We need an unmanned helicopter with a single main rotor for research groups that test autonomous flight, sensors and cargo delivery. They build up their own experiments in it, so payload and electronics have to be easy to reach from either side. Take-off mass is about 300 kg, with 80 kg of payload and room for 40 litres of petrol. The payload is usually a box 230 by 400 mm on plan and 300 mm high. It must hover at full mass at sea level with power in hand. The electrics should be 24 V, like the ground equipment.

It lives in a shed bay 8 m long, 1.8 m wide and 2.4 m high, with the rotor lined up fore and aft and its blades tied level, and nobody wants to take blades off every evening. It flies from grass and concrete, in dust and light rain. It has to take a 2 g landing at full mass without anything bending. If the engine quits, it must still come down under control. Someone standing beside it must be able to stop the engine without reaching near moving parts.

We'd make 20 a year. Cost matters, but this is a middle-priced machine, not a cheap one: spend where a failure would lose the aircraft and save elsewhere. We are a machining and sheet-metal shop with some plastics work. We can't lay up glass or carbon laminate, so don't plan on any.

# The design

## What the brief means in numbers

- Hover thrust is 300 × 9.81 = 2,943 N.
- A 2 g landing puts 5,886 N on the ground, or 1,472 N per leg on average if there are four.
- The 1.8 m bay sets the blade count. The 8 m bay limits rotor and boom together.
- An engine failure must leave the rotor free to turn and the controls powered.

## A rotor that fits the shed

I take two teetering blades on a 5,940 mm circle. Ideal induced power is 2,943 × √(2,943 / (2 × 1.225 × 27.7)) = 19.4 kW. At an assumed efficiency of 0.65 that is 30 kW. With about 3 kW for the tail and 5% drive loss, hover needs about 35 kW. A 45 kW two-stroke leaves about 10 kW.

| Choice | Taken | Alternative | Why it loses |
|---|---|---|---|
| Blades | Two | Three | At 120° they span 5.1 m across; the bay is 1.8 m |
| Rotor | 5.94 m | 5.0 m | Hover rises to about 40 kW of 45 |
| | | 7.0 m | With the same tail rotor and gap, 8.1 m long |
| Reduction | Two belt stages | One stage | The same 26-tooth pinion needs a 733 mm drum |
| Swashplate | Under the mast | Above the drum | 64 mm free there; rings and stroke need 78 mm |
| Frame | Two flat plates with blocks | Welded tube | Needs a large jig, and welding softens 6061-T6 |

Each blade pulls on the hub with an estimated 39 kN. Two M10 fitted bolts in double shear carry it at 39,000 / (4 × 78.5) = 124 MPa. The two 7075 straps see 82 MPa across their holes. These are steady stresses; fatigue of straps and spar roots has yet to be worked out and tested. The teeter stops at 10°. There the rigid blade tip passes 176 mm above the boom. Blade pitch and static droop may bring that down to about 65 mm.

## Eleven to one between engine and mast

The crankshaft stands upright, so both stages are plain belt drives: 30 to 72 teeth, then 26 to 120. The ratio is 11.08, which turns 6,050 rpm into 546 rpm.

| Place | Torque or force | Capacity |
|---|---|---|
| Clutch | 71 N·m | 90 N·m |
| Freewheel, in the 72-tooth sprocket | 170 N·m | 400 N·m |
| Upper belt, 62 mm wide | 170 / 0.0331 = 5.1 kN | Not shown: needs its maker's rating on 26 teeth, then a test |
| Main shaft at the spline's neck, 45.4 / 38 mm | 747 N·m, 80 MPa in shear | Alloy steel |

The freewheel lets the rotor and tail overrun a dead engine. Toothed belts need fixed centres, so the engine is bolted solid to its bearers. Jack screws and slotted holes set both tensions.

## Control past the drum

The swashplate hangs below the hollow mast. A push bar inside the mast carries collective, and two rods beside it rock a lever above the hub for cyclic. This costs extra pivots, all bushed, but keeps the exposed mast short.

I allow 60 N·m of pitching moment per blade, or 600 N at its 100 mm horn. Collective then asks 2 × 600 / 3 = 400 N of each actuator. For cyclic, the lever (48 mm arms, rods at 15 mm) puts 1.9 kN in each rod. The rocker turns that into 100 N·m, and 2 × 100 / (3 × 0.095) = 700 N at the worst actuator. Each is rated at 1,000 N.

## Tail thrust and a three-metre shaft

Full torque asks for 747 / 3.565 = 210 N of tail thrust. The boom is a rolled cone of 1.2 mm sheet, 190 mm across at the root, where this bends it at about 20 MPa.

A splitter gearbox on the countershaft drives the tail at 2,520 rpm through a 20 × 2 mm steel tube. Three bearings leave a longest span of 867 mm, whose first whirl is near 4,150 rpm. Two bearings would leave spans of about 1 m and only 3,100 rpm. The tube's front coupling slides on a key, because the boom grows and bends.

Tail pitch asks an estimated 390 N of a 700 N actuator. The throttle has a 4 N·m servo directly on its shaft.

## Frame, legs and skins without laminate

Two 4 mm plates, 110 mm apart, carry everything from payload shelf to boom. Payload and tank sit ahead of the mast, the engine behind.

The legs are bent steel bows, 35 × 3 mm. The centre of mass lies nearer the rear pair, which takes about two thirds of a landing, or 1,960 N a leg at 2 g. Bending is then 1,960 × 626 / 2,225 = 551 MPa, and about 590 MPa with the twist from their rake. Hence alloy steel, tempered to 38 HRC after bending.

| Pieces | Material | Process and what it asks |
|---|---|---|
| Side plates, floor, deck, formers | 6061-T6 | Laser; flat profiles |
| Bearing blocks, gearbox cases, gear beams | 6061-T6 | Milled; side threads in a jig |
| Hub plates, pitch blocks, horns | 7075-T6 | Milled |
| Main shaft, countershafts | 42CrMo4 | Turned; keyseats milled |
| Blade spindles, teeter trunnion | 16MnCr5 | Turned, journals hardened and ground |
| Main blades | 6061-T6 spar, 5052 skins, foam core | Extruded, rolled, bonded |
| Boom | 5052-H32 | Rolled, one welded seam |
| Bows; skids | 42CrMo4; 6061-T6 | Tube bending |
| Pod, hatches, pylon | ASA | Vacuum formed in halves; draft |
| Nose, covers, blade tips | PA12 | Powder printed; no tooling |
| Tank | HDPE | Rotomoulded; even wall |
| Exhaust | S235 | Bent, rolled, welded |

Bought in: engine, clutch, freewheel, belts, mitre gears, bearings, actuators, flight computer, radio, and the hand-held stop with its receiver.

## Wiring and fuel

A 25.6 V, 30 Ah battery and the alternator feed a fused power board. Each actuator has one cable for power and data. The relays that ground the ignitions act only when energised, so a broken wire leaves the engine running. The stop button, on the left of the pod, grounds both ignitions through its own contacts, but with the rotor turning it lies about 2.6 m inside the disc's edge. Whoever stands by therefore carries a hand-held stop. Its receiver hangs under the deck and works both ignition relays directly, past the flight computer; a lost signal leaves the engine running. The actuators stay live for autorotation.

Looms leave the deck through lined slots and pass the firewall in grommets. An 8 mm hose takes fuel to the pump; the tank vents overboard.

## Building and servicing it

1. Fit beams, bars and the finished mast to one side plate, then close with the other.
2. Add actuators, floor, landing gear and firewall.
3. Fit countershaft, engine, boom and tail drive, then exhaust.
4. Fit the deck with its electronics, then tank and battery, then the skins, then head and blades.

Two large hatches open the pod. The pylon halves unscrew. Changing the upper belt means taking at least the blades off; the lower one needs the lower countershaft out.

## Check against the brief

| Target | Verdict |
|---|---|
| 300 kg with 80 kg payload and 40 litres | Missed. I budgeted 185 kg dry, but the pieces add up to about 205 kg. With 40 litres (30 kg) that leaves 65 kg of payload. Before release the pieces must lose 15 kg, and whatever the changes below add; if they can't, are under 20 litres enough for flights with 80 kg? |
| Room for 40 litres | Met: about 45 litres |
| Payload box | Met: shelf 260 × 440 mm, about 500 mm of height |
| Access from either side | Met for payload and deck top: openings about 0.9 m wide and high on each side. Missed for swapping computer or radio: two screws of each sit under the deck, between the frame plates, and must move to the top |
| Hover with power in hand | To be tested: about 35 of 45 kW |
| 24 V | Met for battery, alternator and actuators; radio, altimeter and beacon get 12 V from a converter |
| Bay 8 × 1.8 × 2.4 m | Met: 7.05 m, 1.62 m, and about 2.15 m at full collective |
| 2 g landing | To be tested: bows calculated, beams and saddles need a drop test |
| Grass and concrete | Not shown: the belly box hangs 48 mm above flat ground, and at 2 g the bows give nearly 30 mm. Before release the box must become shallower or the legs taller; by how much, ruts and sinking skids decide |
| Engine failure | To be tested: freewheel and live controls are there |
| Stop from beside it | To be tested. The button serves only at idle, with the rotor still: it is clear of the belts but lies under the disc. Once the rotor turns, the hand-held stop takes over: it is rated for 50 m, and the tail rotor, the farthest moving part, reaches 4.08 m from the mast. Before release its range has to be tested all round the closed pod, and its receiver against false signals, which would stop the engine in flight |
| Dust and light rain | To be tested: both belts run uncovered, so grit and wet must be tried on them |
| 20 a year, no laminate | No laminate to lay up: met, as the table of materials shows. 20 a year: open until shop hours and suppliers' smallest lots are worked out |
| Middle price | Not costed: parts and labour must be priced before release |

None of the changes called for above or below is in the model yet: it still has the pieces at about 205 kg and the layout that needs ballast, and it lacks the rotor brake.

Trade-offs, of which I accept only the second; the others must change before release:

- Payload below 50 kg needs ballast to make up that weight, or the engine pulls the balance aft. A delivery flight comes home with the shelf empty and little fuel, so the layout must change until cyclic can trim that as well as a full shelf and tank, without ballast.
- Burning 30 kg of fuel 450 mm ahead of the mast moves the centre of mass about 50 mm aft, which cyclic must trim.
- There is no rotor brake, and on the teeter stop a drooping blade tip can come down to about 1.3 m above the ground. People stay clear until the rotor stands still. A brake on the countershaft must shorten that wait, but be able to act only with power on and the skids on the ground, as in flight it would stop the rotor; its torque has to be worked out, and it adds weight.

design.py (build123d, millimetres) builds the pieces and their assembly, and ends with product, the parts list, where each made piece names the folder of its shop programs. Its other words: bodies: what moves as one, the first standing still; joins: how the copies of a body hold; joints: a tree, each at 0 in the pose drawn; stops: copies that meet at the end of a range; loops: pins that close a linkage; couples: gears, screws, belts and cables; cables: drawn only; order: each copy with the way it comes from, and how far; show: about six seconds of the product at work; yearly: how many are made in a year; spec: the ratings, loads, sizes and flows of such a product; drives: what moves each axis; tools: tool points with their payload; balances: it walks, flies, swims or balances; tolerances: datums, sizes and fits that matter, by piece. Part 1 of 6:

FILE: design.py
"""Unmanned single-rotor helicopter, about 300 kg at take-off: nose toward -y, left side toward +x."""
import contextlib
import functools
import itertools
import math
from collections import defaultdict
from types import SimpleNamespace

from build123d import *


# ---------------------------------------------------------------- Main sizes
# Heights in the airframe are measured along the mast, which leans aft on the ground.

LEAN = 1.5
ROTOR_Z, UNDERSLING, AZIMUTH, TEETER_POSE = 1930, 50, 3, 2
TEETER_Z = ROTOR_Z + UNDERSLING
BOOM_Z, TAIL_Y, TAIL_X, TAIL_AZIMUTH, TAIL_FLOP = 1248, 3565, 230, 18, 9
COUNTER_Y = 326
CRANK = (64, 503)
FRAME_HALF, PLATE = 55, 4  # between the side plates, and their thickness
FLOOR_Z, FIREWALL_Y, DECK_Z, SHEET = 306, 205, 516, 3
SIDES = (1, -1)

AIR = Pos(0, 0, ROTOR_Z) * Rot(-LEAN, 0, 0) * Pos(0, 0, -ROTOR_Z)
LEFT, AFT, UP = Plane(AIR).x_dir, Plane(AIR).y_dir, Plane(AIR).z_dir
TOP, FOOT = (Align.CENTER, Align.CENTER, Align.MAX), (Align.CENTER, Align.CENTER, Align.MIN)
FLIP = Rot(180, 0, 0)

PITCH = {3: 0.5, 4: 0.7, 5: 0.8, 6: 1.0, 8: 1.25, 10: 1.5}
CLEAR = {3: 3.4, 4: 4.5, 5: 5.5, 6: 6.6, 8: 9, 10: 11}
LEAD_IN = 0.5
SNUG, TIGHT = 0.02, 0.05  # a seat is so much smaller than its ball bearing or dowel (N7), its drawn cup (S7)
# Screws that have no lock nut are set with thread locker; it has no join of its own


# ---------------------------------------------------------------- Sketches and features

def at(origin, z=(0, 0, 1), x=None):
    return Location(Plane(origin, x_dir=x, z_dir=z))


def polar(radius, degrees):
    return radius * math.cos(math.radians(degrees)), radius * math.sin(math.radians(degrees))


def outline(corners, radius=0):
    """A face through corners (x, y) or (x, y, radius)."""
    points, runs = [Vector(c[0], c[1]) for c in corners], []
    for k, corner in enumerate(corners):
        p, r = points[k], corner[2] if len(corner) > 2 else radius
        a, b = (points[k - 1] - p).normalized(), (points[(k + 1) % len(points)] - p).normalized()
        half = math.radians(a.get_angle(b)) / 2
        runs.append((p + a * r / math.tan(half), p + (a + b).normalized() * (r / math.sin(half) - r), p + b * r / math.tan(half)) if r else (p,))
    edges = [Edge.make_three_point_arc(*run) for run in runs if len(run) > 1]
    edges += [Edge.make_line(a[-1], b[0]) for a, b in zip(runs, runs[1:] + runs[:1]) if (a[-1] - b[0]).length > 1e-6]
    face = Face(Wire(edges))
    return face if face.normal_at().Z > 0 else -face


def mirrored(half):
    """The corners of an outline that is symmetric about x = 0, from those with x > 0."""
    return [*half, *[(-x, *rest) for x, *rest in half[::-1]]]


def band(line, thickness, radius):
    """The section of a bent strip. line: the corners of its middle, each with an inside radius of its own if it differs."""
    points = [Vector(c[0], c[1]) for c in line]
    ways = [(b - a).normalized() for a, b in zip(points, points[1:])]
    sides = []
    for side in SIDES:
        corners = []
        for corner, p, a, b in zip(line, points, ways[:1] + ways, ways + ways[-1:]):
            q, turn = p + Vector(-a.Y - b.Y, a.X + b.X) / (1 + a.dot(b)) * side * thickness / 2, a.cross(b).Z
            corners.append((q.X, q.Y, ((corner[2] if len(corner) > 2 else radius) + thickness * (turn * side < 0)) * (abs(turn) > 1e-9)))
        sides += corners[::side]
    return outline(sides)


def stepped(start, outside, inside=None, lead=LEAD_IN):
    """The half section of a round piece. From z = start, each (d, z) is a diameter that runs to that height; outer corners get a lead-in."""
    def run(rows):
        return [Vector(d / 2, 0, z) for (d, end), begin in zip(rows, [start] + [z for _, z in rows]) for z in (begin, end)]
    corners, points = run(outside) + run(inside or [(0, outside[-1][1])])[::-1], []
    for a, p, b in zip(corners[-1:] + corners, corners, corners[1:] + corners[:1]):
        broken = p.X > 0 and (p - a).cross(b - p).Y < 0 and min((p - a).length, (b - p).length) > 2.2 * lead > 0
        points += [p + (a - p).normalized() * lead, p + (b - p).normalized() * lead] if broken else [p]
    return Face(Wire.make_polygon(points))


def drilled(d, depth):
    Cylinder(d / 2, depth, align=TOP, mode=Mode.SUBTRACT)


def tapped(size, depth):
    """A blind thread, with its core hole three pitches deeper."""
    drilled(size, depth)
    drilled(size - PITCH[size], depth + 3 * PITCH[size])


def seat(d, depth):
    """A bore with a lead-in."""
    drilled(d, depth)
    Cone(d / 2, d / 2 + LEAD_IN, LEAD_IN, align=TOP, mode=Mode.SUBTRACT)


def cross_hole(d, z, along=(1, 0, 0), length=200):
    with Locations(at((0, 0, z), along)):
        Cylinder(d / 2, length, mode=Mode.SUBTRACT)


KEYS = {20: (6, 6, 3.5, 32), 25: (8, 7, 4, 50), 30: (8, 7, 4, 32), 55: (16, 10, 6, 63)}  # DIN 6885 by shaft: width, height, depth in the shaft, usual length


def keyseat(d, z, length=None):
    width, _, depth, usual = KEYS[d]
    with BuildSketch(Plane.YZ.offset(d / 2 - depth), mode=Mode.PRIVATE) as slot:
        with Locations((0, z)):
            SlotOverall(length or usual, width, rotation=90)
    extrude(slot.sketch, amount=depth + 1, mode=Mode.SUBTRACT)


def keyway_top(d):
    return d / 2 + KEYS[d][1] - KEYS[d][2] + 0.3


def keyway(d, width=None):
    Box(keyway_top(d), width or KEYS[d][0], 5000, align=(Align.MIN, Align.CENTER, Align.CENTER), mode=Mode.SUBTRACT)


def groove(d, width, z):
    with Locations((0, 0, z)):
        add(make_ring(d, d + 6, width), mode=Mode.SUBTRACT)


def bent_tube(corners, radius, d, wall):
    with BuildPart() as tube:
        with BuildLine() as path:
            FilletPolyline(*corners, radius=radius)
        with BuildSketch(Plane(corners[0], z_dir=Vector(corners[1]) - Vector(corners[0]))):
            Circle(d / 2)
            Circle(d / 2 - wall, mode=Mode.SUBTRACT)
        sweep(path=path.wire())
    return tube.part


def within(x0, x1, y0, y1, z0, z1):
    return Solid.make_box(x1 - x0, y1 - y0, z1 - z0, Plane((x0, y0, z0)))


# ---------------------------------------------------------------- Standard parts

CAP_HEAD = {3: 5.5, 4: 7, 5: 8.5, 6: 10, 8: 13, 10: 16}
BUTTON_HEAD = {3: 5.7, 4: 7.6, 5: 9.5, 6: 10.5, 8: 14}
SOCKET = {3: 2.5, 4: 3, 5: 4, 6: 5, 8: 6, 10: 8}
NUT = {5: (8, 4.7, 6.2), 6: (10, 5.2, 7), 8: (13, 6.8, 9.2), 10: (16, 8.4, 11.4)}  # across flats, hexagon, height
WASHER, WASHERS = 1.6, {6: 1.6, 8: 1.6, 10: 2}
BEARINGS = {6004: (20, 42, 12), 6205: (25, 52, 15), 6306: (30, 72, 19), 6806: (30, 42, 7), 6010: (50, 80, 16), 6210: (50, 90, 20), 6820: (100, 125, 13)}
SHAFT_NUTS = {30: (45, 10, 1.5), 45: (65, 13, 1.5), 50: (70, 14, 1.5)}  # outside, height, pitch
CASTLE_NUTS = {10: SimpleNamespace(flats=17, crown=16, high=9, body=6, slot=2.8, pin=2.5, pin_long=20, pitch=1),
               24: SimpleNamespace(flats=36, crown=34, high=15, body=9, slot=5.5, pin=5, pin_long=40, pitch=2)}  # DIN 937
CIRCLIPS = {30: (28.6, 1.6, 1.5, 3.5, 5), 55: (52, 2.15, 2, 5, 7.2)}  # DIN 471 by shaft: groove, its width, thickness, back, lugs
SHOULDER_SCREWS = {6: (5, 9.5, 10, 4.5), 8: (6, 11, 13, 5.5)}  # ISO 7379 by shoulder: thread, its length, head, its height
CLINCH_HOLE, CORD = 6.4, 1.5
BALL_HALF, ROD_END, ROD_END_THREAD, STUD = 4.5, 30, 12, 10


@functools.cache
def make_screw(size, length, button=False):
    r, head, high = size / 2, (BUTTON_HEAD if button else CAP_HEAD)[size] / 2, size * (0.55 if button else 1)
    crown = [(head, 0.15 * high), (0.9 * head, 0.4 * high), (0.45 * head, high)] if button else [(head, 0.9 * high), (0.9 * head, high)]
    with BuildPart() as screw:
        with BuildSketch(Plane.XZ):
            add(outline([(0, -length), (r - 0.5, -length), (r, 0.5 - length), (r, 0), (head, 0), *crown, (0, high)]))
        revolve(axis=Axis.Z)
        with BuildSketch(Plane.XY.offset(high)):
            RegularPolygon(SOCKET[size] * (0.4 if button else 0.5), 6, major_radius=False)
        extrude(amount=-0.55 * high, mode=Mode.SUBTRACT)
    return screw.part


@functools.cache
def make_nut(size, thin=False):
    flats, hexagon, high = NUT[size]
    with BuildPart() as nut:
        with BuildSketch():
            RegularPolygon(flats / 2, 6, major_radius=False)
        extrude(amount=size / 2 if thin else hexagon)
        if not thin:
            Cylinder(0.45 * flats, high, align=FOOT)
        Cylinder(size / 2, high, align=FOOT, mode=Mode.SUBTRACT)
    return nut.part


@functools.cache
def make_ring(bore, outside, width, lead=0):
    """A washer, bush, sleeve, pin or needle cup, standing on z = 0."""
    with BuildPart() as ring:
        revolve(stepped(0, [(outside, width)], [(bore, width)], lead), Axis.Z)
    return ring.part


def make_hexagon_screw(size, length):
    with BuildPart() as screw:
        revolve(stepped(-length, [(size, 0)]), Axis.Z)
        with BuildSketch():
            RegularPolygon(NUT[size][0] / 2, 6, major_radius=False)
        extrude(amount=2 * size / 3)
    return screw.part


@functools.cache
def make_stud(length):
    with BuildPart() as stud:
        revolve(stepped(-length, [(6, 0)]), Axis.Z)
    return stud.part


def inner_ring(number):
    bore, outside, _ = BEARINGS[number]
    return round(bore + 0.32 * (outside - bore), 1)


def make_bearing_ring(number, inner):
    bore, outside, width = BEARINGS[number]
    return make_ring(bore, inner_ring(number), width, 0.4) if inner else make_ring(inner_ring(number) + 0.1, outside, width, 0.4)


@functools.cache
def make_thrust_washer(bore, outside, high, cage):
    """The shaft washer of a thrust roller bearing, or its housing washer with the cage."""
    with BuildPart() as washer:
        revolve(stepped(0.3 * high + 0.02, [(outside - 4, 0.7 * high), (outside - 0.04, high)], [(bore + 2, high)], 0) if cage else stepped(0, [(outside - 0.4, 0.3 * high)], [(bore, 0.3 * high)], 0), Axis.Z)
    return washer.part


@functools.cache
def make_bush(pin, outside, width):
    return make_ring(pin + 0.04, outside, width)


@functools.cache
def make_seal(bore, outside, width=7):
    with BuildPart() as seal:
        with BuildSketch(Plane.XZ):
            add(outline([(bore / 2, 2), (bore / 2 + 1.6, 0.4), (bore / 2 + 2.4, 5), (outside / 2 - 2, 5), (outside / 2 - 2, 0), (outside / 2, 0), (outside / 2, width), (bore / 2 + 1.5, width)]))
        revolve(axis=Axis.Z)
    return seal.part


@functools.cache
def make_shaft_nut(size):
    outside, high, _ = SHAFT_NUTS[size]
    with BuildPart() as nut:
        revolve(stepped(0, [(size + 0.45 * (outside - size), 1), (outside, high)], [(size, high)], 0), Axis.Z)
        with PolarLocations(outside / 2, 4):
            Box(4, 0.1 * outside + 1, 2 * high, mode=Mode.SUBTRACT)
    return nut.part


@functools.cache
def make_circlip(d):
    bore, _, thick, back, lug = CIRCLIPS[d]
    with BuildPart() as clip:
        with BuildSketch():
            with Locations((0, 0.2 * back)):
                Circle(bore / 2 + 0.8 * back)
            Rectangle(2.4 * lug, d, align=(Align.CENTER, Align.MAX))
            Circle(bore / 2 + lug, mode=Mode.INTERSECT)
            Circle(bore / 2, mode=Mode.SUBTRACT)
            Rectangle(0.8 * lug, d, align=(Align.CENTER, Align.MAX), mode=Mode.SUBTRACT)
            with Locations(*[(s * 0.8 * lug, -bore / 2 - 0.45 * lug) for s in SIDES]):
                Circle(1, mode=Mode.SUBTRACT)
        extrude(amount=thick)
    return clip.part


@functools.cache
def make_spring_pin(d, length):
    with BuildPart() as pin:
        revolve(stepped(0, [(d, length)], [(0.6 * d, length)], 0.3), Axis.Z)
        Box(0.12 * d, d, length, align=(Align.CENTER, Align.MAX, Align.MIN), mode=Mode.SUBTRACT)
    return pin.part


@functools.cache
def make_o_ring(bore):
    with BuildPart() as ring:
        Torus((bore + CORD) / 2, CORD / 2)
    return ring.part


def make_clinch_nut():
    with BuildPart() as nut:
        revolve(stepped(-0.9, [(CLINCH_HOLE, 0), (8.7, 2)], [(5, 2)], 0), Axis.Z)
    return nut.part


@functools.cache
def make_shoulder_screw(shoulder, d=8):
    size, tip, head, high = SHOULDER_SCREWS[d]
    with BuildPart() as screw:
        revolve(stepped(-shoulder - tip, [(size, -shoulder), (d, 0), (head, high)], lead=0.3), Axis.Z)
        with BuildSketch(Plane.XY.offset(high)):
            RegularPolygon(d / 4, 6, major_radius=False)
        extrude(amount=-3, mode=Mode.SUBTRACT)
    return screw.part


def fitted_thread(size, grip):
    """From under the head to where the thread begins, inside the washer, and to where it ends."""
    return grip + 0.5, math.ceil(grip + WASHERS[size] + NUT[size][2] + 1.5 * PITCH[size])


@functools.cache
def make_fitted_bolt(size, grip):
    plain, length = fitted_thread(size, grip)
    with BuildPart() as bolt:
        revolve(stepped(-length, [(size, -plain), (size - 0.02, 1)]), Axis.Z)
        with BuildSketch():
            RegularPolygon(NUT[size][0] / 2, 6, major_radius=False)
        extrude(amount=0.6 * size)
    return bolt.part


@functools.cache
def make_castle_nut(size):
    n = CASTLE_NUTS[size]
    with BuildPart() as nut:
        with BuildSketch():
            RegularPolygon(n.flats / 2, 6, major_radius=False)
        extrude(amount=n.body)
        Cylinder(n.crown / 2, n.high, align=FOOT)
        Cylinder(size / 2, n.high, align=FOOT, mode=Mode.SUBTRACT)
        with Locations((0, 0, n.body)), PolarLocations(0, 3):
            Box(n.flats, n.slot, n.high, align=FOOT, mode=Mode.SUBTRACT)
    return nut.part


@functools.cache
def make_split_pin(size):
    """Its legs are spread over the nut after fitting."""
    n = CASTLE_NUTS[size]
    with BuildPart() as pin:
        with BuildSketch(Plane.XZ), Locations((0, 1.1 * n.pin)):
            Circle(0.9 * n.pin)
            Circle(0.45 * n.pin, mode=Mode.SUBTRACT)
        extrude(amount=0.4 * n.pin, both=True)
        revolve(stepped(-n.crown - 0.2 * n.pin, [(n.pin - 0.04, 0.5 * n.pin)], lead=0), Axis.Z)
        with Locations((0, 0, -n.crown)):
            Box(2 * (n.pin_long - n.crown), n.pin, 0.4 * n.pin, align=TOP)
    return pin.part


def make_grease_nipple():
    with BuildPart() as nipple:
        revolve(stepped(-5.5, [(6, 3), (4.5, 7), (6.5, 11)]), Axis.Z)
        with BuildSketch():
            RegularPolygon(3.5, 6, major_radius=False)
        extrude(amount=3)
    return nipple.part


@functools.cache
def make_key(d, length=None):
    width, high, depth, usual = KEYS[d]
    with BuildPart() as key:
        with BuildSketch(Plane.YZ.offset(d / 2 - depth)):
            SlotOverall((length or usual) - 0.04, width - 0.04, rotation=90)
        extrude(amount=high)
    return key.part


@functools.cache
def make_rod_end():
    with BuildPart() as body:
        Cylinder(9, 6.75, rotation=(90, 0, 0))
        fillet(body.edges().filter_by(GeomType.CIRCLE), 1)
        with Locations((0, 0, -ROD_END)):
            Cylinder(5, ROD_END - 7.7, align=FOOT)
        with BuildSketch(Plane.XY.offset(-ROD_END)):
            RegularPolygon(5.5, 6, major_radius=False)
        extrude(amount=5)
        with Locations(Pos(0, 0, -ROD_END) * FLIP):
            drilled(6, ROD_END_THREAD)
        Sphere(6.38, mode=Mode.SUBTRACT)
    return body.part


@functools.cache
def make_rod_end_ball():
    with BuildPart() as ball:
        with BuildSketch():
            Circle(6.35)
            with Locations((3, 0)):
                Rectangle(6, 2 * BALL_HALF, align=(Align.MIN, Align.CENTER), mode=Mode.INTERSECT)
        revolve(axis=Axis.Y)
    return ball.part


@functools.cache
def make_grommet(hole, panel):
    with BuildPart() as grommet:
        revolve(stepped(-2, [(1.12 * hole, 0), (hole, panel), (1.25 * hole, panel + 2)], [(hole - 4, panel + 2)]), Axis.Z)
    return grommet.part


# ---------------------------------------------------------------- Copies, their bodies and the order in which they go in

PLACES, BODIES, JOINS, ORDER = defaultdict(list), defaultdict(list), [], []
BENCHES = [ORDER]
BODIES["frame"] = []


def heading(place, way):
    """way: a vector, or an axis of the place, such as "-X"."""
    return way if isinstance(way, Vector) else getattr(Plane(place), way[1].lower() + "_dir") * (1 if way[0] == "+" else -1)


def xyz(vector):
    return [round(c, 5) + 0.0 for c in vector]


def copy_of(piece, place, body):
    PLACES[piece].append(place)
    BODIES[body].append(f"{piece}-{len(PLACES[piece])}")
    return BODIES[body][-1]


def fit(piece, places, way="+Z", travel=60, body="frame", **how):
    """Places copies of a piece, which come in from `way`; one step for each direction. Gives their names."""
    steps, names = defaultdict(list), []
    for place in places if isinstance(places, list) else [places]:
        names.append(copy_of(piece, place, body))
        steps[tuple(xyz(heading(place, way)))].append(names[-1])
    BENCHES[-1].extend({"put": copies, **(how or {"from": list(way), "travel": travel})} for way, copies in steps.items())
    return names


def fit_unit(place, pieces, way="+Z", travel=60):
    """A bought unit in one step. pieces: {piece: body}."""
    names = [copy_of(piece, place, body) for piece, body in pieces.items()]
    BENCHES[-1].append({"put": names, "from": xyz(heading(place, way)), "travel": travel})
    return names


def fit_bearing(number, place, inner, outer, way="+Z", travel=60):
    return fit_unit(place, {f"Bearing {number} inner": inner, f"Bearing {number} outer": outer}, way, travel)


def screws(size, length, places, body="frame", button=False):
    return fit(f"{'Button' if button else 'Cap'} screw M{size}x{length}", places, travel=length + 2, body=body)


def bolts(size, length, places, grip, body="frame"):
    """Screws with lock nuts."""
    screws(size, length, places, body)
    fit(f"Lock nut M{size}", [p * Pos(0, 0, -grip) * FLIP for p in places], travel=length - grip + 2, body=body)


def fitted_bolts(size, places, grip, body="frame"):
    """Bolts in shear: their plain shanks fill reamed holes from end to end."""
    fit(f"Fitted bolt M{size} grip {grip}", places, travel=fitted_thread(size, grip)[1] + 2, body=body)
    fit(f"Washer M{size}", [p * Pos(0, 0, -grip) * FLIP for p in places], travel=2 * size + 1, body=body)
    fit(f"Lock nut M{size}", [p * Pos(0, 0, -grip - WASHERS[size]) * FLIP for p in places], travel=2 * size, body=body)


def join(how, these, those):
    these, those = ([names] if isinstance(names, str) else names for names in (these, those))
    JOINS.extend([a, b, how] for a, b in zip(these, itertools.cycle(those)))


@contextlib.contextmanager
def group(name, way=None, travel=None, **how):
    """What is put together on the bench, and then comes in as one."""
    BENCHES.append([])
    yield
    steps = BENCHES.pop()
    BENCHES[-1] += [{"group": name, "steps": steps}, {"put": ["@" + name], **(how or {"from": xyz(way), "travel": travel})}]


def air(x, y, z, way=(0, 0, 1), across=None):
    return AIR * at((x, y, z), way, across)


# ---------------------------------------------------------------- Frame

BAR = 20
BAR_HOLES = (-28, 0, 28)
BEAM_HALF, BEAM_WIDE, BEAM_BASE, BEAM_HIGH, BEAM_SCREW = 155, 80, 18, 42, 30
BOW_Y, BOW_Z, CLAMP_X, SADDLE_X, CLAMP_BOLT, CLAMP_WIDE = (-487, 140), 280, 142, 122, 24, 24
UPPER_BLOCK = SimpleNamespace(bearing=6210, length=116, thick=30, screw=45, seats=[(0, 1712, 1)], boss=0)  # seats: y, z, and the way it opens
LOWER_BLOCK = SimpleNamespace(bearing=6010, length=116, thick=26, screw=45, seats=[(0, 1418, -1)], boss=0)
PINION_BLOCK = SimpleNamespace(bearing=6306, length=96, thick=28, screw=36, seats=[(COUNTER_Y, 1712, 1)], boss=32)  # the boss carries the bearing up close under the pinion
SHAFT_BLOCK = SimpleNamespace(bearing=6205, length=84, thick=22, screw=30, seats=[(COUNTER_Y, 962, 1), (COUNTER_Y, 1034, -1), (COUNTER_Y, 1408, -1)], boss=0)
BEARER_Y, BEARER_Z, BEARER_WIDE, BEARER_SCREW, BEARER_BOLT = 245, (482, 890), 64, 22, 36
SWASH_Z, SWASH_R, ACTUATOR_Z = 1290, 95, 960
GUIDE_Y, GUIDE_SLOT, GUIDE_SCREWS, GUIDE_LUG = -92.5, (-32, 54), (-32, 54), 84
SPACER, STANDOFF = 4, 18.5
SPLITTER_SCREW, BOOM_ROWS, BOOM_SCREWS, BOOM_DOWEL = 32, (499, 521), ((-16, 16), (-40, 0, 40)), (12, 24)
COVER_SCREWS, PYLON_SCREWS = [(250, 1215), (440, 1215)], [(-25, 1615), (115, 1670), (250, 1678)]
WEB_LONG, WEB_SCREWS, JACK_X, JACK_SUNK, WEB_WALL = 206, (-78, -26, 26, 78), 20, 8, 17
ARM_WEB, NECK_WEB = (169, 1712), (80, 1571)  # y, z of their open faces; they close arm and neck to boxes against the belt's torque
SHELF_Z, SHELF_Y, SHELF_HALF = 975, (-620, -180), 130
SHELF_BARS = [(y, SHELF_Z - BAR / 2) for y in (-600, -400, -200)]
PICKUP_Z = 1109
DECK_BARS = [(y, DECK_Z - BAR / 2) for y in (-1235, -707, -193)]
WALL_BARS = [(FIREWALL_Y - BAR / 2, z) for z in (400, 700, 1130, 1420)]
JACK_BARS, JACK_SCREW = [(FIREWALL_Y - BAR / 2, z) for z in BEARER_Z], 40
ACTUATOR_BARS, ACTUATOR_SCREW = [(-SWASH_R / 2, ACTUATOR_Z), (SWASH_R - BALL_HALF - SPACER - BAR / 2, ACTUATOR_Z)], 18
EARS = [(445, 515), (845, 1340), (1404, 1434)]
EAR_ROOM = (0.6, 1.2)  # in the firewall's slots: beside an ear, and at each of its ends
SIDE_PLATE = [(-1250, DECK_Z, 0), (-1250, 455), (-900, 348), (-600, 348), (-533, 330), (-533, FLOOR_Z, 0), (FIREWALL_Y, FLOOR_Z, 0),
              (FIREWALL_Y, EARS[0][0], 0), (283, 462), (283, 498), (FIREWALL_Y, EARS[0][1], 0), (FIREWALL_Y, EARS[1][0], 0), (283, 870), (283, 926), (374, 934), (374, 965), (238, 965),
              (238, 1031), (374, 1031), (374, 1150), (532, 1192), (532, 1304), (374, 1306), (FIREWALL_Y, EARS[1][1], 0),
              (FIREWALL_Y, EARS[2][0], 0), (374, EARS[2][0]), (374, EARS[2][1]), (FIREWALL_Y, EARS[2][1], 0), (FIREWALL_Y, 1440), (96, 1520, 30), (96, 1575, 40),
              (170, 1644, 60), (280, 1666, 60), (374, 1678), (374, 1712), (-62, 1712), (-170, 1500, 40),
              (-170, SHELF_Z), (SHELF_Y[0], SHELF_Z), (SHELF_Y[0], SHELF_Z - 30), (-170, 800, 20), (-170, DECK_Z, 0)]
WINDOWS = [[(-1170, 490), (-930, 490), (-930, 390)], [(-890, 490), (-890, 376), (-745, 376), (-745, 490)], [(-690, 490), (-690, 376), (-540, 376), (-470, 490)],
           [(-490, 376), (-420, 490), (-230, 490), (-400, 350)], [(-340, 340), (-150, 490), (60, 340)], [(-110, 510), (165, 370), (165, 660)],
           [(-134, 550), (150, 704), (-134, 880)], [(165, 745), (165, 925), (-120, 925)], [(-134, 995), (150, 995), (-134, 1180)], [(165, 1035), (165, 1205), (-100, 1205)],
           [(-80, 1240), (84, 1240), (84, 1375), (-80, 1375)], [(-530, 945), (-180, 835), (-180, 945)]]
TENSION_SLOT = 3
FLOOR_HALF, FLOOR_FRONT = 167, -546
PUMP = (-202, 96)
ANTENNA = (-85, -430)
FLOOR_GROMMETS = [(110, -380), (-110, -380), (110, -305)]  # for the ground switches' cables, and the tank's vent
BOX_HALF, BOX_Y, BOX_Z, BOX_WALL, BOX_FLANGE = 160, (-240, 80), (100, 50), 2, 22
BOX_SCREWS = [(x, y) for x in (-120, 0, 120) for y in (BOX_Y[0] - 13, BOX_Y[1] + 13)]


def block_screws(block):
    return [(y + s * block.screw, z - way * block.thick / 2) for y, z, way in block.seats for s in SIDES]


BEAM_SPOTS = [(y + s * BEAM_SCREW, FLOOR_Z + BEAM_HIGH - 11) for y in BOW_Y for s in SIDES]
BEARER_SPOTS = [(BEARER_Y + s * BEARER_SCREW, z) for z in BEARER_Z for s in SIDES]
SPLITTER_SPOTS = [(COUNTER_Y + s * SPLITTER_SCREW, BOOM_Z + t * SPLITTER_SCREW) for s in SIDES for t in SIDES]
BOOM_SPOTS = [(y, BOOM_Z + z) for y, row in zip(BOOM_ROWS, BOOM_SCREWS) for z in row]
BOOM_DOWEL_SPOTS = [(BOOM_ROWS[0], BOOM_Z + z) for z in BOOM_SCREWS[1][::2]]  # they carry the boom's moments in shear
ACTUATOR_SPOTS = [(ACTUATOR_BARS[1][0], ACTUATOR_Z + s * ACTUATOR_SCREW) for s in SIDES]
WEB_SPOTS = [(ARM_WEB[0] + v, ARM_WEB[1] - BAR / 2) for v in WEB_SCREWS] + [(s * (NECK_WEB[0] - BAR / 2), NECK_WEB[1] + v) for s in SIDES for v in WEB_SCREWS]
GUIDE_SPOTS = [(GUIDE_Y, SWASH_Z + z) for z in GUIDE_SCREWS]


def side_tapped(spots, size):
    with Locations(*[at((s * FRAME_HALF, y, z), (s, 0, 0)) for s in SIDES for y, z in spots]):
        tapped(size, 18 if size == 8 else 15)


def side_screws(spots, size):
    screws(size, 20 if size == 8 else 16, [air(s * (FRAME_HALF + PLATE), y, z, (s, 0, 0)) for s in SIDES for y, z in spots], button=True)


def make_side_plate():
    with BuildPart() as plate:
        with BuildSketch(Plane.YZ):
            add(outline(SIDE_PLATE, 6))
            add([outline(corners, 14) for corners in WINDOWS], mode=Mode.SUBTRACT)
            with Locations(*[(y, FLOOR_Z) for y in BOW_Y]):
                Rectangle(BEAM_WIDE + 0.6, 2 * BEAM_BASE + 0.6, mode=Mode.SUBTRACT)
            with Locations(*BEAM_SPOTS, *SPLITTER_SPOTS, *BOOM_SPOTS, *block_screws(UPPER_BLOCK), *block_screws(LOWER_BLOCK), *block_screws(SHAFT_BLOCK)):
                Circle(CLEAR[8] / 2, mode=Mode.SUBTRACT)
            with Locations(*block_screws(PINION_BLOCK), *BEARER_SPOTS):  # the slots set the belts' tension
                SlotCenterToCenter(TENSION_SLOT, CLEAR[8], mode=Mode.SUBTRACT)
            with Locations(*BOOM_DOWEL_SPOTS):
                Circle(BOOM_DOWEL[0] / 2, mode=Mode.SUBTRACT)
            with Locations(*DECK_BARS, *SHELF_BARS, *WALL_BARS, *JACK_BARS, ACTUATOR_BARS[0], *ACTUATOR_SPOTS, *GUIDE_SPOTS, *WEB_SPOTS):
                Circle(CLEAR[6] / 2, mode=Mode.SUBTRACT)
            with Locations(*COVER_SCREWS, *PYLON_SCREWS):
                Circle(4 / 2, mode=Mode.SUBTRACT)
            with Locations((COUNTER_Y, PICKUP_Z)):
                Circle(8 / 2, mode=Mode.SUBTRACT)
            with Locations((FRONT_COUPLING_Y + HUB_FACE + SMALL_COUPLING.pin_at, BOOM_Z)):  # the way to the tail shaft's pin
                Circle(11, mode=Mode.SUBTRACT)
        extrude(amount=PLATE)
    return plate.part


def make_cross_bar():
    with BuildPart() as bar:
        Box(2 * FRAME_HALF, BAR, BAR)
        side_tapped([(0, 0)], 6)
        with Locations(*[(x, 0, BAR / 2) for x in BAR_HOLES]):
            drilled(6, BAR)
    return bar.part


def make_actuator_bar():
    """Two screws at each end keep the actuator's offset foot from turning it."""
    with BuildPart() as bar:
        Box(2 * FRAME_HALF, 50, BAR)
        side_tapped([(s * ACTUATOR_SCREW, 0) for s in SIDES], 6)
        with Locations((0, 0, BAR / 2)):
            drilled(6, BAR)
    return bar.part


def make_web():
    with BuildPart() as web:
        Box(2 * FRAME_HALF, WEB_LONG, BAR, align=TOP)
        with BuildSketch():
            RectangleRounded(2 * FRAME_HALF - 40, WEB_LONG - 2 * WEB_WALL, 9)
        extrude(amount=4 - BAR, mode=Mode.SUBTRACT)
        side_tapped([(v, -BAR / 2) for v in WEB_SCREWS], 6)
        with Locations(*[at((s * JACK_X, WEB_LONG / 2, -JACK_SUNK), (0, 1, 0)) for s in SIDES]):  # for the screws that tension the upper belt
            drilled(6, WEB_WALL)
    return web.part


def make_cargo_shelf():
    with BuildPart() as shelf:
        with BuildSketch():
            add(outline(mirrored([(SHELF_HALF, y) for y in SHELF_Y]), 16))
            with Locations(*[(x, y) for y, _ in SHELF_BARS for x in BAR_HOLES[::2]]):
                Circle(CLEAR[6] / 2, mode=Mode.SUBTRACT)
            with Locations((0, sum(SHELF_Y) / 2)), GridLocations(2 * SHELF_HALF - 36, 140, 2, 3):  # for lashing straps
                SlotOverall(36, 8, rotation=90, mode=Mode.SUBTRACT)
        extrude(amount=SHEET)
    return shelf.part


def make_gear_beam():
    with BuildPart() as beam:
        with BuildSketch():
            RectangleRounded(2 * BEAM_HALF, BEAM_WIDE, 16)
        extrude(amount=BEAM_BASE)
        Box(2 * FRAME_HALF, BEAM_WIDE, BEAM_HIGH, align=FOOT)
        with BuildSketch(Plane.XY.offset(BEAM_BASE)):
            RectangleRounded(56, BEAM_WIDE - 16, 9)
        extrude(amount=BEAM_HIGH, mode=Mode.SUBTRACT)
        side_tapped([(y - BOW_Y[0], z - FLOOR_Z) for y, z in BEAM_SPOTS[:2]], 8)
        with Locations(*[(s * SADDLE_X, t * CLAMP_BOLT, BEAM_BASE) for s in SIDES for t in SIDES]):
            drilled(CLEAR[8], BEAM_BASE)
    return beam.part


def bearing_block(block):
    _, outside, width = BEARINGS[block.bearing]
    with BuildPart() as part:
        Box(2 * FRAME_HALF, block.length, block.thick, align=TOP)
        with Locations((0, 0, block.boss)):
            if block.boss:
                Cylinder(outside / 2 + 8, block.boss, align=TOP)
            seat(outside - SNUG, width)
            drilled(outside - 9, block.thick + block.boss)
        side_tapped([(s * block.screw, -block.thick / 2) for s in SIDES], 8)
    return part.part


def block_place(block, k=0):
    y, z, way = block.seats[k]
    return air(0, y, z, (0, 0, way), (1, 0, 0))


def make_upper_block():
    return bearing_block(UPPER_BLOCK)


def make_lower_block():
    return bearing_block(LOWER_BLOCK)


def make_pinion_block():
    return bearing_block(PINION_BLOCK)


def make_shaft_block():
    return bearing_block(SHAFT_BLOCK)


def make_engine_bearer():
    with BuildPart() as bearer:
        Box(2 * FRAME_HALF, BEARER_WIDE, BAR)
        with Locations(*[(s * BEARER_BOLT, 0, BAR / 2) for s in SIDES]):
            drilled(10, BAR)
        side_tapped([(s * BEARER_SCREW, 0) for s in SIDES], 8)
    return bearer.part


def make_swash_guide():
    low, high = GUIDE_SLOT
    with BuildPart() as guide:
        with BuildSketch(Plane.XZ):
            add(outline(mirrored([(FRAME_HALF, low - 12, 0), (FRAME_HALF, low + 12, 0), (18, low + 12, 8), (18, high - 12, 8), (FRAME_HALF, high - 12, 0), (FRAME_HALF, high + 12, 0)])))
            with Locations((0, (low + high) / 2)):
                SlotOverall(high - low, 10.1, rotation=90, mode=Mode.SUBTRACT)
        extrude(amount=7, both=True)
        with BuildSketch(Plane.XZ.offset(-1)), Locations((0, (low + high) / 2)):  # room for the head of the roller's screw
            SlotOverall(high - low + 10, 20, rotation=90)
        extrude(amount=8, mode=Mode.SUBTRACT)
        side_tapped([(0, z) for z in GUIDE_SCREWS], 6)
    return guide.part


def make_floor():
    with BuildPart() as floor:
        with BuildSketch():
            add(outline([(FLOOR_HALF, FLOOR_FRONT, 26), (FLOOR_HALF, FIREWALL_Y + 2, 4), (-FLOOR_HALF, FIREWALL_Y + 2, 4), (-FLOOR_HALF, PUMP[1] + 24, 4),
                         (PUMP[0] - 24, PUMP[1] + 24, 20), (PUMP[0] - 24, PUMP[1] - 24, 20), (-FLOOR_HALF, PUMP[1] - 24, 4), (-FLOOR_HALF, FLOOR_FRONT, 26)]))
            with Locations(*[(s * SADDLE_X, y + t * CLAMP_BOLT) for y in BOW_Y for s in SIDES for t in SIDES], PUMP):
                Circle(CLEAR[8] / 2, mode=Mode.SUBTRACT)
            with Locations(*BOX_SCREWS):
                Circle(CLINCH_HOLE / 2, mode=Mode.SUBTRACT)
            with Locations(ANTENNA):
                Circle(CLEAR[10] / 2, mode=Mode.SUBTRACT)
            with Locations(*FLOOR_GROMMETS):
                Circle(13, mode=Mode.SUBTRACT)
            with Locations((0, sum(BOX_Y) / 2)):  # the way into the belly box
                RectangleRounded(80, 200, 20, mode=Mode.SUBTRACT)
        extrude(amount=-SHEET)
    return floor.part


# ---------------------------------------------------------------- Belly box

BOX_LINE = [(BOX_Y[0] - BOX_FLANGE, FLOOR_Z - SHEET - 1), (BOX_Y[0], FLOOR_Z - SHEET - 1), (BOX_Y[0], BOX_Z[0]), (BOX_Y[1], BOX_Z[1]), (BOX_Y[1], FLOOR_Z - SHEET - 1), (BOX_Y[1] + BOX_FLANGE, FLOOR_Z - SHEET - 1)]
BOX_BOTTOM = at((sum(BOX_Y) / 2, 0, sum(BOX_Z) / 2), (BOX_Z[0] - BOX_Z[1], 0, BOX_Y[1] - BOX_Y[0]), (0, 1, 0))
BOX_PLACE = AIR * Rot(0, 0, 90)
ALTIMETER = (110, 130, 45)


def unit_holes(size):
    return [(s * (size[0] / 2 - 8), t * (size[1] / 2 - 8)) for s in SIDES for t in SIDES]


def make_belly_box():
    with BuildPart() as box:
        with BuildSketch(Plane.XZ):
            add(band(BOX_LINE, BOX_WALL, 3))
        extrude(amount=BOX_HALF - BOX_WALL, both=True)
        with Locations(*[(y, x, FLOOR_Z - SHEET) for x, y in BOX_SCREWS]):
            drilled(CLEAR[5], BOX_WALL)
        with BuildSketch(Plane(BOX_BOTTOM)):  # the altimeter's window
            RectangleRounded(ALTIMETER[0] - 36, ALTIMETER[1] - 36, 10)
            with Locations(*unit_holes(ALTIMETER)):
                Circle(CLEAR[4] / 2)
        extrude(amount=BOX_WALL, both=True, mode=Mode.SUBTRACT)
    return box.part


def make_belly_side():
    with BuildPart() as side:
        with BuildSketch(Plane.XZ):
            add(outline([(BOX_Y[0] - 1, FLOOR_Z - SHEET - 1), (BOX_Y[0] - 1, BOX_Z[0] - 0.9, 5), (BOX_Y[1] + 1, BOX_Z[1] - 1.2, 5), (BOX_Y[1] + 1, FLOOR_Z - SHEET - 1)]))
        extrude(amount=BOX_WALL / 2, both=True)
    return side.part


# ---------------------------------------------------------------- Landing gear

TRACK_HALF, TUBE, BOW_WALL, SKID_WALL, BOW_KNEE, RAKE = 780, 35, 3, 2, 290, 30
SKID_LINE = [(0, -1480, 118), (0, -1290, TUBE / 2), (0, 540, TUBE / 2), (0, 650, 80)]
SKID_BEND, BOW_BEND = 150, 150
SHOE_HALF, SHOE_LONG, SHOE_TOP, SHOE_BOLT, EYE_Z = 23.5, 80, 25.5, 26, 48
TONGUE, LUG, LEG_START, LEG_BOLT = 14, 10, 32, 60
RAKE_Y = (TRACK_HALF - BOW_KNEE) * math.tan(math.radians(RAKE))
BOW_CENTRES = [air(0, y, BOW_Z).position for y in BOW_Y]
SHOE_Y = [centre.Y + way * RAKE_Y for centre, way in zip(BOW_CENTRES, (-1, 1))]
TIES = (150, 230, 310, 390, 470)
LEG_CABLE, CLAMP_HIGH, CLAMP_LONG = 5, FLOOR_Z - SHEET - BOW_Z, 66
BOW_PIN, BOW_PIN_X, CHEEK_DEEP = 10, 104, 14  # a level pin through each saddle's cheeks, in the tube's neutral plane, keeps the raked bow from turning
FEELER_PIVOT, FEELER_REACH, FEELER_WIDE, FEELER_SWING = Pos(24, 0, 2), 48, 8, 14


def bow_place(k):
    return at(BOW_CENTRES[k], BOW_CENTRES[k] - Vector(0, SHOE_Y[k], TUBE / 2 + EYE_Z), (1, 0, 0))


def leg_place(k, side):
    """At the leg's eye: z runs up the leg, x along its bolts."""
    eye = Vector(side * TRACK_HALF, SHOE_Y[k], TUBE / 2 + EYE_Z)
    along = BOW_CENTRES[k] + Vector(side * BOW_KNEE, 0, 0) - eye
    return at(eye, along, Vector(0, 0, 1).cross(along))


def bow_line(k):
    ends = [(bow_place(k).inverse() * leg_place(k, s) * Pos(0, 0, LEG_START)).position for s in SIDES]
    return [tuple(ends[0]), (BOW_KNEE, 0, 0), (-BOW_KNEE, 0, 0), tuple(ends[1])]


def bow(k):
    with BuildPart() as tube:
        add(bent_tube(bow_line(k), BOW_BEND, TUBE, BOW_WALL))
        with Locations(*[bow_place(k).inverse() * leg_place(k, s) for s in SIDES]):
            cross_hole(CLEAR[6], LEG_BOLT, length=TUBE + 2)
        with Locations(*[bow_place(k).inverse() * air(s * BOW_PIN_X, BOW_Y[k], BOW_Z, across=(1, 0, 0)) for s in SIDES]):
            cross_hole(BOW_PIN, 0, (0, 1, 0), TUBE + 2)
    return tube.part


def make_front_bow():
    return bow(0)


def make_rear_bow():
    return bow(1)


def make_skid():
    with BuildPart() as skid:
        add(bent_tube(SKID_LINE[::-1], SKID_BEND, TUBE, SKID_WALL))
        with Locations(*[(0, y + s * SHOE_BOLT, 0) for y in SHOE_Y for s in SIDES]):
            cross_hole(CLEAR[6], TUBE / 2)
    return skid.part


def clamp_half(holes, d, pin=None):
    with BuildPart() as half:
        with BuildSketch(Plane.YZ.offset(-CLAMP_WIDE / 2)):
            add(outline(mirrored([(CLAMP_LONG / 2, 0.5), (CLAMP_LONG / 2, CLAMP_HIGH, 2)])))
        extrude(amount=CLAMP_WIDE + (pin or 0))
        if pin:
            with Locations((pin, 0, -CHEEK_DEEP)):
                Box(CLAMP_WIDE, CLAMP_LONG, CHEEK_DEEP + 0.5, align=FOOT)
                cross_hole(BOW_PIN, CHEEK_DEEP, (0, 1, 0))
        with BuildSketch(Plane.YZ), Locations((0, -TUBE / 2)):
            SlotCenterToCenter(TUBE, TUBE + 0.04, rotation=90)
        extrude(amount=CLAMP_X, both=True, mode=Mode.SUBTRACT)
        with Locations(*[(x, s * CLAMP_BOLT, CLAMP_HIGH) for x in holes for s in SIDES]):
            drilled(d, TUBE)
    return half.part


def make_bow_saddle():
    return clamp_half([0, CLAMP_X - SADDLE_X], 8, CLAMP_X - BOW_PIN_X)


def make_bow_cap():
    return clamp_half([0], CLEAR[8])


def make_leg_foot():
    with BuildPart() as foot:
        revolve(stepped(-14, [(TUBE, LEG_START), (TUBE - 2 * BOW_WALL - 0.2, 82)]), Axis.Z)
        with Locations(*[(s * (TONGUE + TUBE) / 2, 0, LEG_START - 6) for s in SIDES]):
            Box(TUBE, 2 * TUBE, 60, align=TOP, mode=Mode.SUBTRACT)
        cross_hole(CLEAR[8], 0)
        cross_hole(CLEAR[6], LEG_BOLT)
    return foot.part


def shoe(hand):
    """The saddle on the skid; the leg leaves it toward +x, raked by hand * RAKE."""
    lug = Rot(0, 0, hand * RAKE) * Pos(0, (TONGUE + LUG) / 2, 0)
    with BuildPart() as part:
        with BuildSketch(Plane.XY.offset(-12)):
            RectangleRounded(2 * SHOE_HALF, SHOE_LONG, 5)
        extrude(amount=SHOE_TOP + 12)
        with BuildSketch(Plane(lug).offset(SHOE_TOP)):
            RectangleRounded(32, LUG, 3)
        extrude(amount=EYE_Z + 14 - SHOE_TOP)
        with Locations((0, 0, TUBE / 2)):
            Box(TUBE + 0.1, SHOE_LONG, TUBE, align=TOP, mode=Mode.SUBTRACT)
        with Locations(lug):
            cross_hole(CLEAR[8], EYE_Z, (0, 1, 0))
        with Locations(*[(0, s * SHOE_BOLT) for s in SIDES]):
            cross_hole(CLEAR[6], 0)
    return part.part


def make_shoe_left_hand():
    return shoe(1)


def make_shoe_right_hand():
    return shoe(-1)


@functools.cache
def make_tube_plug(d, wall):
    with BuildPart() as plug:
        bore = d - 2 * wall
        revolve(stepped(-11, [*[row for z in (-11, -8, -5) for row in ((bore - 2.4, z + 2), (bore, z + 3))], (bore - 2.4, 0), (d, d / 5)], lead=0), Axis.Z)  # its ribs as they lie in the tube
        fillet(plug.edges().sort_by(Axis.Z)[-1], d / 7)
    return plug.part


def make_ground_switch():
    with BuildPart() as switch:
        Box(2, 2 * SHOE_BOLT + 16, 18, align=(Align.MIN, Align.CENTER, Align.CENTER))
        with Locations((17, 0, 6)):
            Box(34, 28, 22)
        with Locations(FEELER_PIVOT * at((0, 14, 0), (0, 1, 0))):
            drilled(6.06, 22)
        with Locations(*[(0, s * SHOE_BOLT) for s in SIDES]):
            cross_hole(CLEAR[6], 0, length=6)
    return switch.part


def make_ground_feeler():
    """The switch's sprung lever, as the ground holds it up; in the air it hangs below the skid."""
    tip = Vector(FEELER_REACH, (FEELER_WIDE - TUBE) / 2 - FEELER_PIVOT.position.Z)
    with BuildPart() as feeler:
        with BuildSketch(Plane.XZ.offset(-14.05)), Locations(tip / 2):
            SlotCenterToCenter(tip.length, FEELER_WIDE, rotation=math.degrees(math.atan2(tip.Y, tip.X)))
        extrude(amount=-6)
        with Locations(at((0, 15, 0), (0, 1, 0))):
            Cylinder(3, 22.95, align=TOP)
    return feeler.part


def make_cable_tie():
    with BuildPart() as tie:
        with BuildSketch():
            Circle(TUBE / 2 + 1.2)
            with Locations(((TUBE + LEG_CABLE) / 2 + 0.3, 0)):
                Circle(LEG_CABLE / 2 + 1.5)
            Circle(TUBE / 2, mode=Mode.SUBTRACT)
            with Locations(((TUBE + LEG_CABLE) / 2, 0)):
                Circle(LEG_CABLE / 2 + 0.6, mode=Mode.SUBTRACT)
        extrude(amount=2.4, both=True)
    return tie.part


def fit_landing_gear():
    with group("landing gear", -UP, 100):
        skids = fit("Skid", [Pos(s * TRACK_HALF, 0, 0) for s in SIDES])
        for skid, side in zip(skids, SIDES):
            ends = [at(Vector(side * TRACK_HALF, 0, 0) + SKID_LINE[a], Vector(SKID_LINE[a]) - SKID_LINE[b]) for a, b in ((0, 1), (3, 2))]
            join("press", fit("Skid plug", ends, travel=20), skid)
            for k, y in enumerate(SHOE_Y):
                place = at((side * TRACK_HALF, y, TUBE / 2), x=(-side, 0, 0))
                fit("Shoe left hand" if side * (2 * k - 1) > 0 else "Shoe right hand", place)
                switch, feeler = place * Pos(SHOE_HALF, 0, 0), f"feeler {len(PLACES['Ground switch']) + 1}"
                BENCHES[-1].append({"put": [copy_of("Ground switch", switch, "frame"), copy_of("Ground feeler", switch * FEELER_PIVOT, feeler)], "from": xyz(heading(switch, "+X")), "travel": 60})
                bolts(6, 60, [place * at((-SHOE_HALF, s * SHOE_BOLT, 0), (-1, 0, 0)) for s in SIDES], 2 * SHOE_HALF + 2)
        bows = []
        for k, name in enumerate(("Front bow", "Rear bow")):
            legs = [leg_place(k, s) for s in SIDES]
            with group(name.lower(), Vector(0, 0, 1), 100):
                bows += fit(name, bow_place(k))
                fit("Leg foot", legs, "-Z")
                bolts(6, 45, [leg * at((TUBE / 2, 0, LEG_BOLT), (1, 0, 0)) for leg in legs], TUBE)
            bolts(8, 35, [leg * at((TONGUE / 2 + LUG, 0, 0), (1, 0, 0)) for leg in legs], TONGUE + LUG)
            join("tie", fit("Cable tie", [leg * Pos(0, 0, z) * Rot(0, 0, -90) for leg in legs for z in TIES], in_place="tied"), bows[k])
        saddles = [air(s * CLAMP_X, y, BOW_Z, across=(-s, 0, 0)) for s in SIDES for y in BOW_Y]
        halves = fit("Bow saddle", saddles) + fit("Bow cap", [p * FLIP for p in saddles])
        join("clamp", halves, bows)
        screws(8, 40, [p * FLIP * Pos(0, s * CLAMP_BOLT, CLAMP_HIGH) for p in saddles for s in SIDES])
        join("press", dowels(BOW_PIN, 60, [p * Pos(CLAMP_X - BOW_PIN_X, 0, 0) * Rot(0, 0, 90) for p in saddles], "frame", "Spring") * 2, bows * 2 + halves[:4])
    screws(8, 40, [p * Pos(CLAMP_X - SADDLE_X, s * CLAMP_BOLT, CLAMP_HIGH + SHEET + BEAM_BASE) for p in saddles for s in SIDES])


def fit_belly_box():
    with group("belly box", -UP, 60):
        box = fit("Belly box", BOX_PLACE)
        for side in SIDES:
            join("weld", fit("Belly side", BOX_PLACE * Pos(0, side * (BOX_HALF - BOX_WALL / 2), 0), LEFT * -side), box)  # TIG, outside corners
        fit("Radio altimeter", BOX_PLACE * BOX_BOTTOM * Pos(0, 0, BOX_WALL / 2), UP, 260)
        screws(4, 8, [BOX_PLACE * BOX_BOTTOM * Pos(x, y, -BOX_WALL / 2) * FLIP for x, y in unit_holes(ALTIMETER)], button=True)
    screws(5, 8, [air(x, y, FLOOR_Z - SHEET - BOX_WALL, (0, 0, -1)) for x, y in BOX_SCREWS], button=True)


# ---------------------------------------------------------------- Belts and sprockets
# Round-tooth belts of 8 pitch (8M)

BELT_PITCH, PITCH_LINE, BELT_BACK, TOOTH_R, TOOTH_SUNK = 8, 0.686, 1.55, 2.55, 0.8
GROOVE, GROOVE_SUNK, GROOVE_LIP = 5.3, 0.95, 0.8  # the H8M groove of ISO 13050: a round floor that runs into rounded tips
DRUM_TEETH, PINION_TEETH, SPROCKET_TEETH, CLUTCH_TEETH = 120, 26, 72, 30
DRUM_Z, DRUM_HIGH, DRUM_HUB, FLANGE = 1748, 70, 8, 2
SPROCKET_Z, SPROCKET_HIGH = 970, 56
FREEWHEEL_Z, FREEWHEEL_D, FREEWHEEL_HIGH, FREEWHEEL_CIRCLE = 974, 90, 40, 76
CRANK_BEARING = math.degrees(math.atan2(CRANK[1] - COUNTER_Y, CRANK[0]))
REDUCTION = DRUM_TEETH / PINION_TEETH * SPROCKET_TEETH / CLUTCH_TEETH


def pitch_radius(teeth):
    return teeth * BELT_PITCH / (2 * math.pi)


def tip_radius(teeth):
    return round(pitch_radius(teeth) - PITCH_LINE, 2)


def groove_lip(teeth):
    """The centre of the tip's round beside the groove that lies on +x."""
    floor, lip, apart = tip_radius(teeth) - GROOVE_SUNK, tip_radius(teeth) - GROOVE_LIP, GROOVE / 2 + GROOVE_LIP
    return Vector(polar(lip, math.degrees(math.acos((floor ** 2 + lip ** 2 - apart ** 2) / (2 * floor * lip)))))


def toothed(teeth):
    tip, lip = tip_radius(teeth), groove_lip(teeth)
    inward, outward = (Vector(tip - GROOVE_SUNK, 0) - lip).normalized(), lip.normalized()
    flank = [lip + way.normalized() * GROOVE_LIP for way in (inward, inward + outward, outward)]
    tooth = [*[Vector(p.X, -p.Y) for p in flank[::-1]], Vector(tip - GROOVE_SUNK - GROOVE / 2, 0), *flank, Vector(polar(tip, 180 / teeth))]
    points = [p.rotate(Axis.Z, 360 * k / teeth) for k in range(teeth) for p in tooth] + tooth[:1]
    return Face(Wire([Edge.make_three_point_arc(*points[k:k + 3]) for k in range(0, len(points) - 1, 2)]))


@functools.cache
def make_belt(large, small, apart, wide):
    """Round a large wheel at the origin and a small one on +x."""
    big, little = pitch_radius(large), pitch_radius(small)
    lean = math.degrees(math.acos((big - little) / apart))

    def loop(grow):
        a, b = Vector(polar(big + grow, lean)), Vector(polar(little + grow, lean)) + Vector(apart, 0)
        c, d = Vector(b.X, -b.Y), Vector(a.X, -a.Y)
        return Wire([Edge.make_three_point_arc(a, (-big - grow, 0), d), Edge.make_line(d, c), Edge.make_three_point_arc(c, (apart + little + grow, 0), b), Edge.make_line(b, a)])
    line = loop(0)
    count, start = round(line.length / BELT_PITCH), math.radians(180 - lean) * big / line.length
    spots = [(start + k / count) % 1 for k in range(count)]
    with BuildPart() as belt:
        with BuildSketch():
            add(Face(loop(BELT_BACK), [loop(0.05 - PITCH_LINE)]))
            with Locations(*[line @ u + (line % u).rotate(Axis.Z, 90) * (PITCH_LINE + TOOTH_SUNK) for u in spots]):
                Circle(TOOTH_R)
        extrude(amount=wide)
    return belt.part


def keyed(blank, d):
    with BuildPart() as hub:
        add(blank)
        keyway(d)
    return hub.part


def drum_blank(rim):
    inside, web = tip_radius(DRUM_TEETH) - 8, 7
    with BuildPart() as drum:
        extrude(rim, amount=DRUM_HIGH)
        with Locations((0, 0, DRUM_HIGH), FLIP):
            drilled(2 * inside, (DRUM_HIGH - web) / 2)
        with Locations((0, 0, DRUM_HIGH)):
            Cylinder(43, DRUM_HIGH + DRUM_HUB, align=TOP)
            seat(MAST_D, DRUM_HIGH + DRUM_HUB)
            with PolarLocations(95, 6):  # lightening holes
                drilled(68, DRUM_HIGH)
        with Locations(Pos(0, 0, -DRUM_HUB) * FLIP):
            seat(MAST_D, 1)
    return drum.part


def make_drum():
    return keyed(drum_blank(toothed(DRUM_TEETH)), MAST_D)


def pinion_blank(rim):
    with BuildPart() as pinion:
        extrude(rim, amount=DRUM_HIGH - 2 * FLANGE)
        with Locations((0, 0, DRUM_HIGH - 2 * FLANGE), FLIP):
            seat(30, DRUM_HIGH)
    return pinion.part

def make_pinion():
    return keyed(pinion_blank(Rot(0, 0, 90) * toothed(PINION_TEETH)), 30)


def make_pinion_flange():
    return make_ring(30.3, 78, FLANGE)


def make_pinion_spacer():
    return make_ring(30.2, 42, PINION_SPACER, 0.3)


def sprocket_blank(rim):
    web = FREEWHEEL_Z + FREEWHEEL_HIGH - SPROCKET_Z
    with BuildPart() as sprocket:
        extrude(rim, amount=SPROCKET_HIGH)
        with Locations(FLIP):
            drilled(2 * tip_radius(SPROCKET_TEETH) - 16, web - 3)
        with Locations(Pos(0, 0, web - 3) * FLIP):
            seat(FREEWHEEL_D, 3)
        with Locations((0, 0, SPROCKET_HIGH)):
            drilled(2 * tip_radius(SPROCKET_TEETH) - 16, 6)
            drilled(60, SPROCKET_HIGH)
            with PolarLocations(FREEWHEEL_CIRCLE / 2, 6):
                drilled(CLEAR[6], SPROCKET_HIGH)
            with PolarLocations(65, 6, 30):
                drilled(26, SPROCKET_HIGH)
    return sprocket.part


def make_sprocket():
    return sprocket_blank(toothed(SPROCKET_TEETH))


def make_freewheel_inner():
    return keyed(make_ring(30, 50, FREEWHEEL_HIGH - 0.5, LEAD_IN), 30)


def make_freewheel_outer():
    with BuildPart() as ring:
        add(make_ring(50.1, FREEWHEEL_D - 0.04, FREEWHEEL_HIGH, LEAD_IN))
        with Locations((0, 0, FREEWHEEL_HIGH)), PolarLocations(FREEWHEEL_CIRCLE / 2, 6):
            drilled(6, 14)
    return ring.part


# ---------------------------------------------------------------- Flex couplings and mitre gearboxes

FLEX = 1
LARGE_COUPLING = SimpleNamespace(name="Large", bore=25, outside=80, flange=10, boss=40, long=36, circle=58, screw=8, length=12, pin=8, pin_at=23)
SMALL_COUPLING = SimpleNamespace(name="Small", bore=20, outside=64, flange=8, boss=32, long=32, circle=47, screw=6, length=10, pin=6, pin_at=20)
HUB_FACE, END_PLAY = FLEX / 2 + WASHER, 3
GEAR_TEETH, SEAL_ROOM = 20, 9
SPLITTER = SimpleNamespace(name="Splitter", module=3, bearing=6205, seal=40, half=48, wide=FRAME_HALF, bore=68, mount=51, hub=40, pin=6, pin_at=43, flange=7, screw=6, length=16, spot=29,
                           vent=at((0, -48, 28), (0, -1, 0)))
TAIL_BOX = SimpleNamespace(name="Tail", module=2.5, bearing=6004, seal=35, half=40, wide=40, bore=57, mount=42, hub=33, pin=5, pin_at=35.5, flange=6, screw=5, length=14, spot=24,
                           vent=at((40, 0, 15), (1, 0, 0)))
FILLER, CAP_SPIGOT, CORD_GROOVE = 10, 7, (1.15, 2)  # the O-ring's groove: depth, width
SERVO_PLATE_SCREWS = [(x, y) for x in (-20, 20) for y in (-25, 25)]  # in the case's corners, clear of its bores
SLIDING_KEY, SLIDING_KEY_AT = 22, 16  # the tail shaft floats on it by END_PLAY


def cap_end(box, bearings):
    return box.mount + bearings * BEARINGS[box.bearing][2] + SEAL_ROOM


def coupling_at(box, bearings, coupling):
    """From the gearbox's centre to the flex plate."""
    return cap_end(box, bearings) + END_PLAY + coupling.long + HUB_FACE


def coupling_hub(c, sliding=False):
    with BuildPart() as hub:
        revolve(stepped(0, [(c.outside, c.flange), (c.boss, c.long)], [(c.bore, c.long)]), Axis.Z)
        with Locations((0, 0, c.flange)):
            with PolarLocations(c.circle / 2, 2, 45):
                drilled(c.screw, c.flange)
            with PolarLocations(c.circle / 2, 2, -45):  # room for the other hub's screw heads
                drilled(CAP_HEAD[c.screw] + 2, c.flange)
        if sliding:
            keyway(c.bore)
        else:
            cross_hole(c.pin, c.pin_at)
    return hub.part


def flex_plate(c):
    with BuildPart() as plate:
        with BuildSketch(Plane.XY.offset(-FLEX / 2)):
            Circle(c.outside / 2 - 1)
            Circle(c.boss / 2 - 2, mode=Mode.SUBTRACT)
            with PolarLocations(c.circle / 2, 4, 45):
                Circle(c.screw / 2 + 0.15, mode=Mode.SUBTRACT)
        extrude(amount=FLEX)
    return plate.part


def make_large_hub():
    return coupling_hub(LARGE_COUPLING)


def make_small_hub():
    return coupling_hub(SMALL_COUPLING)


def make_sliding_hub():
    return coupling_hub(SMALL_COUPLING, True)
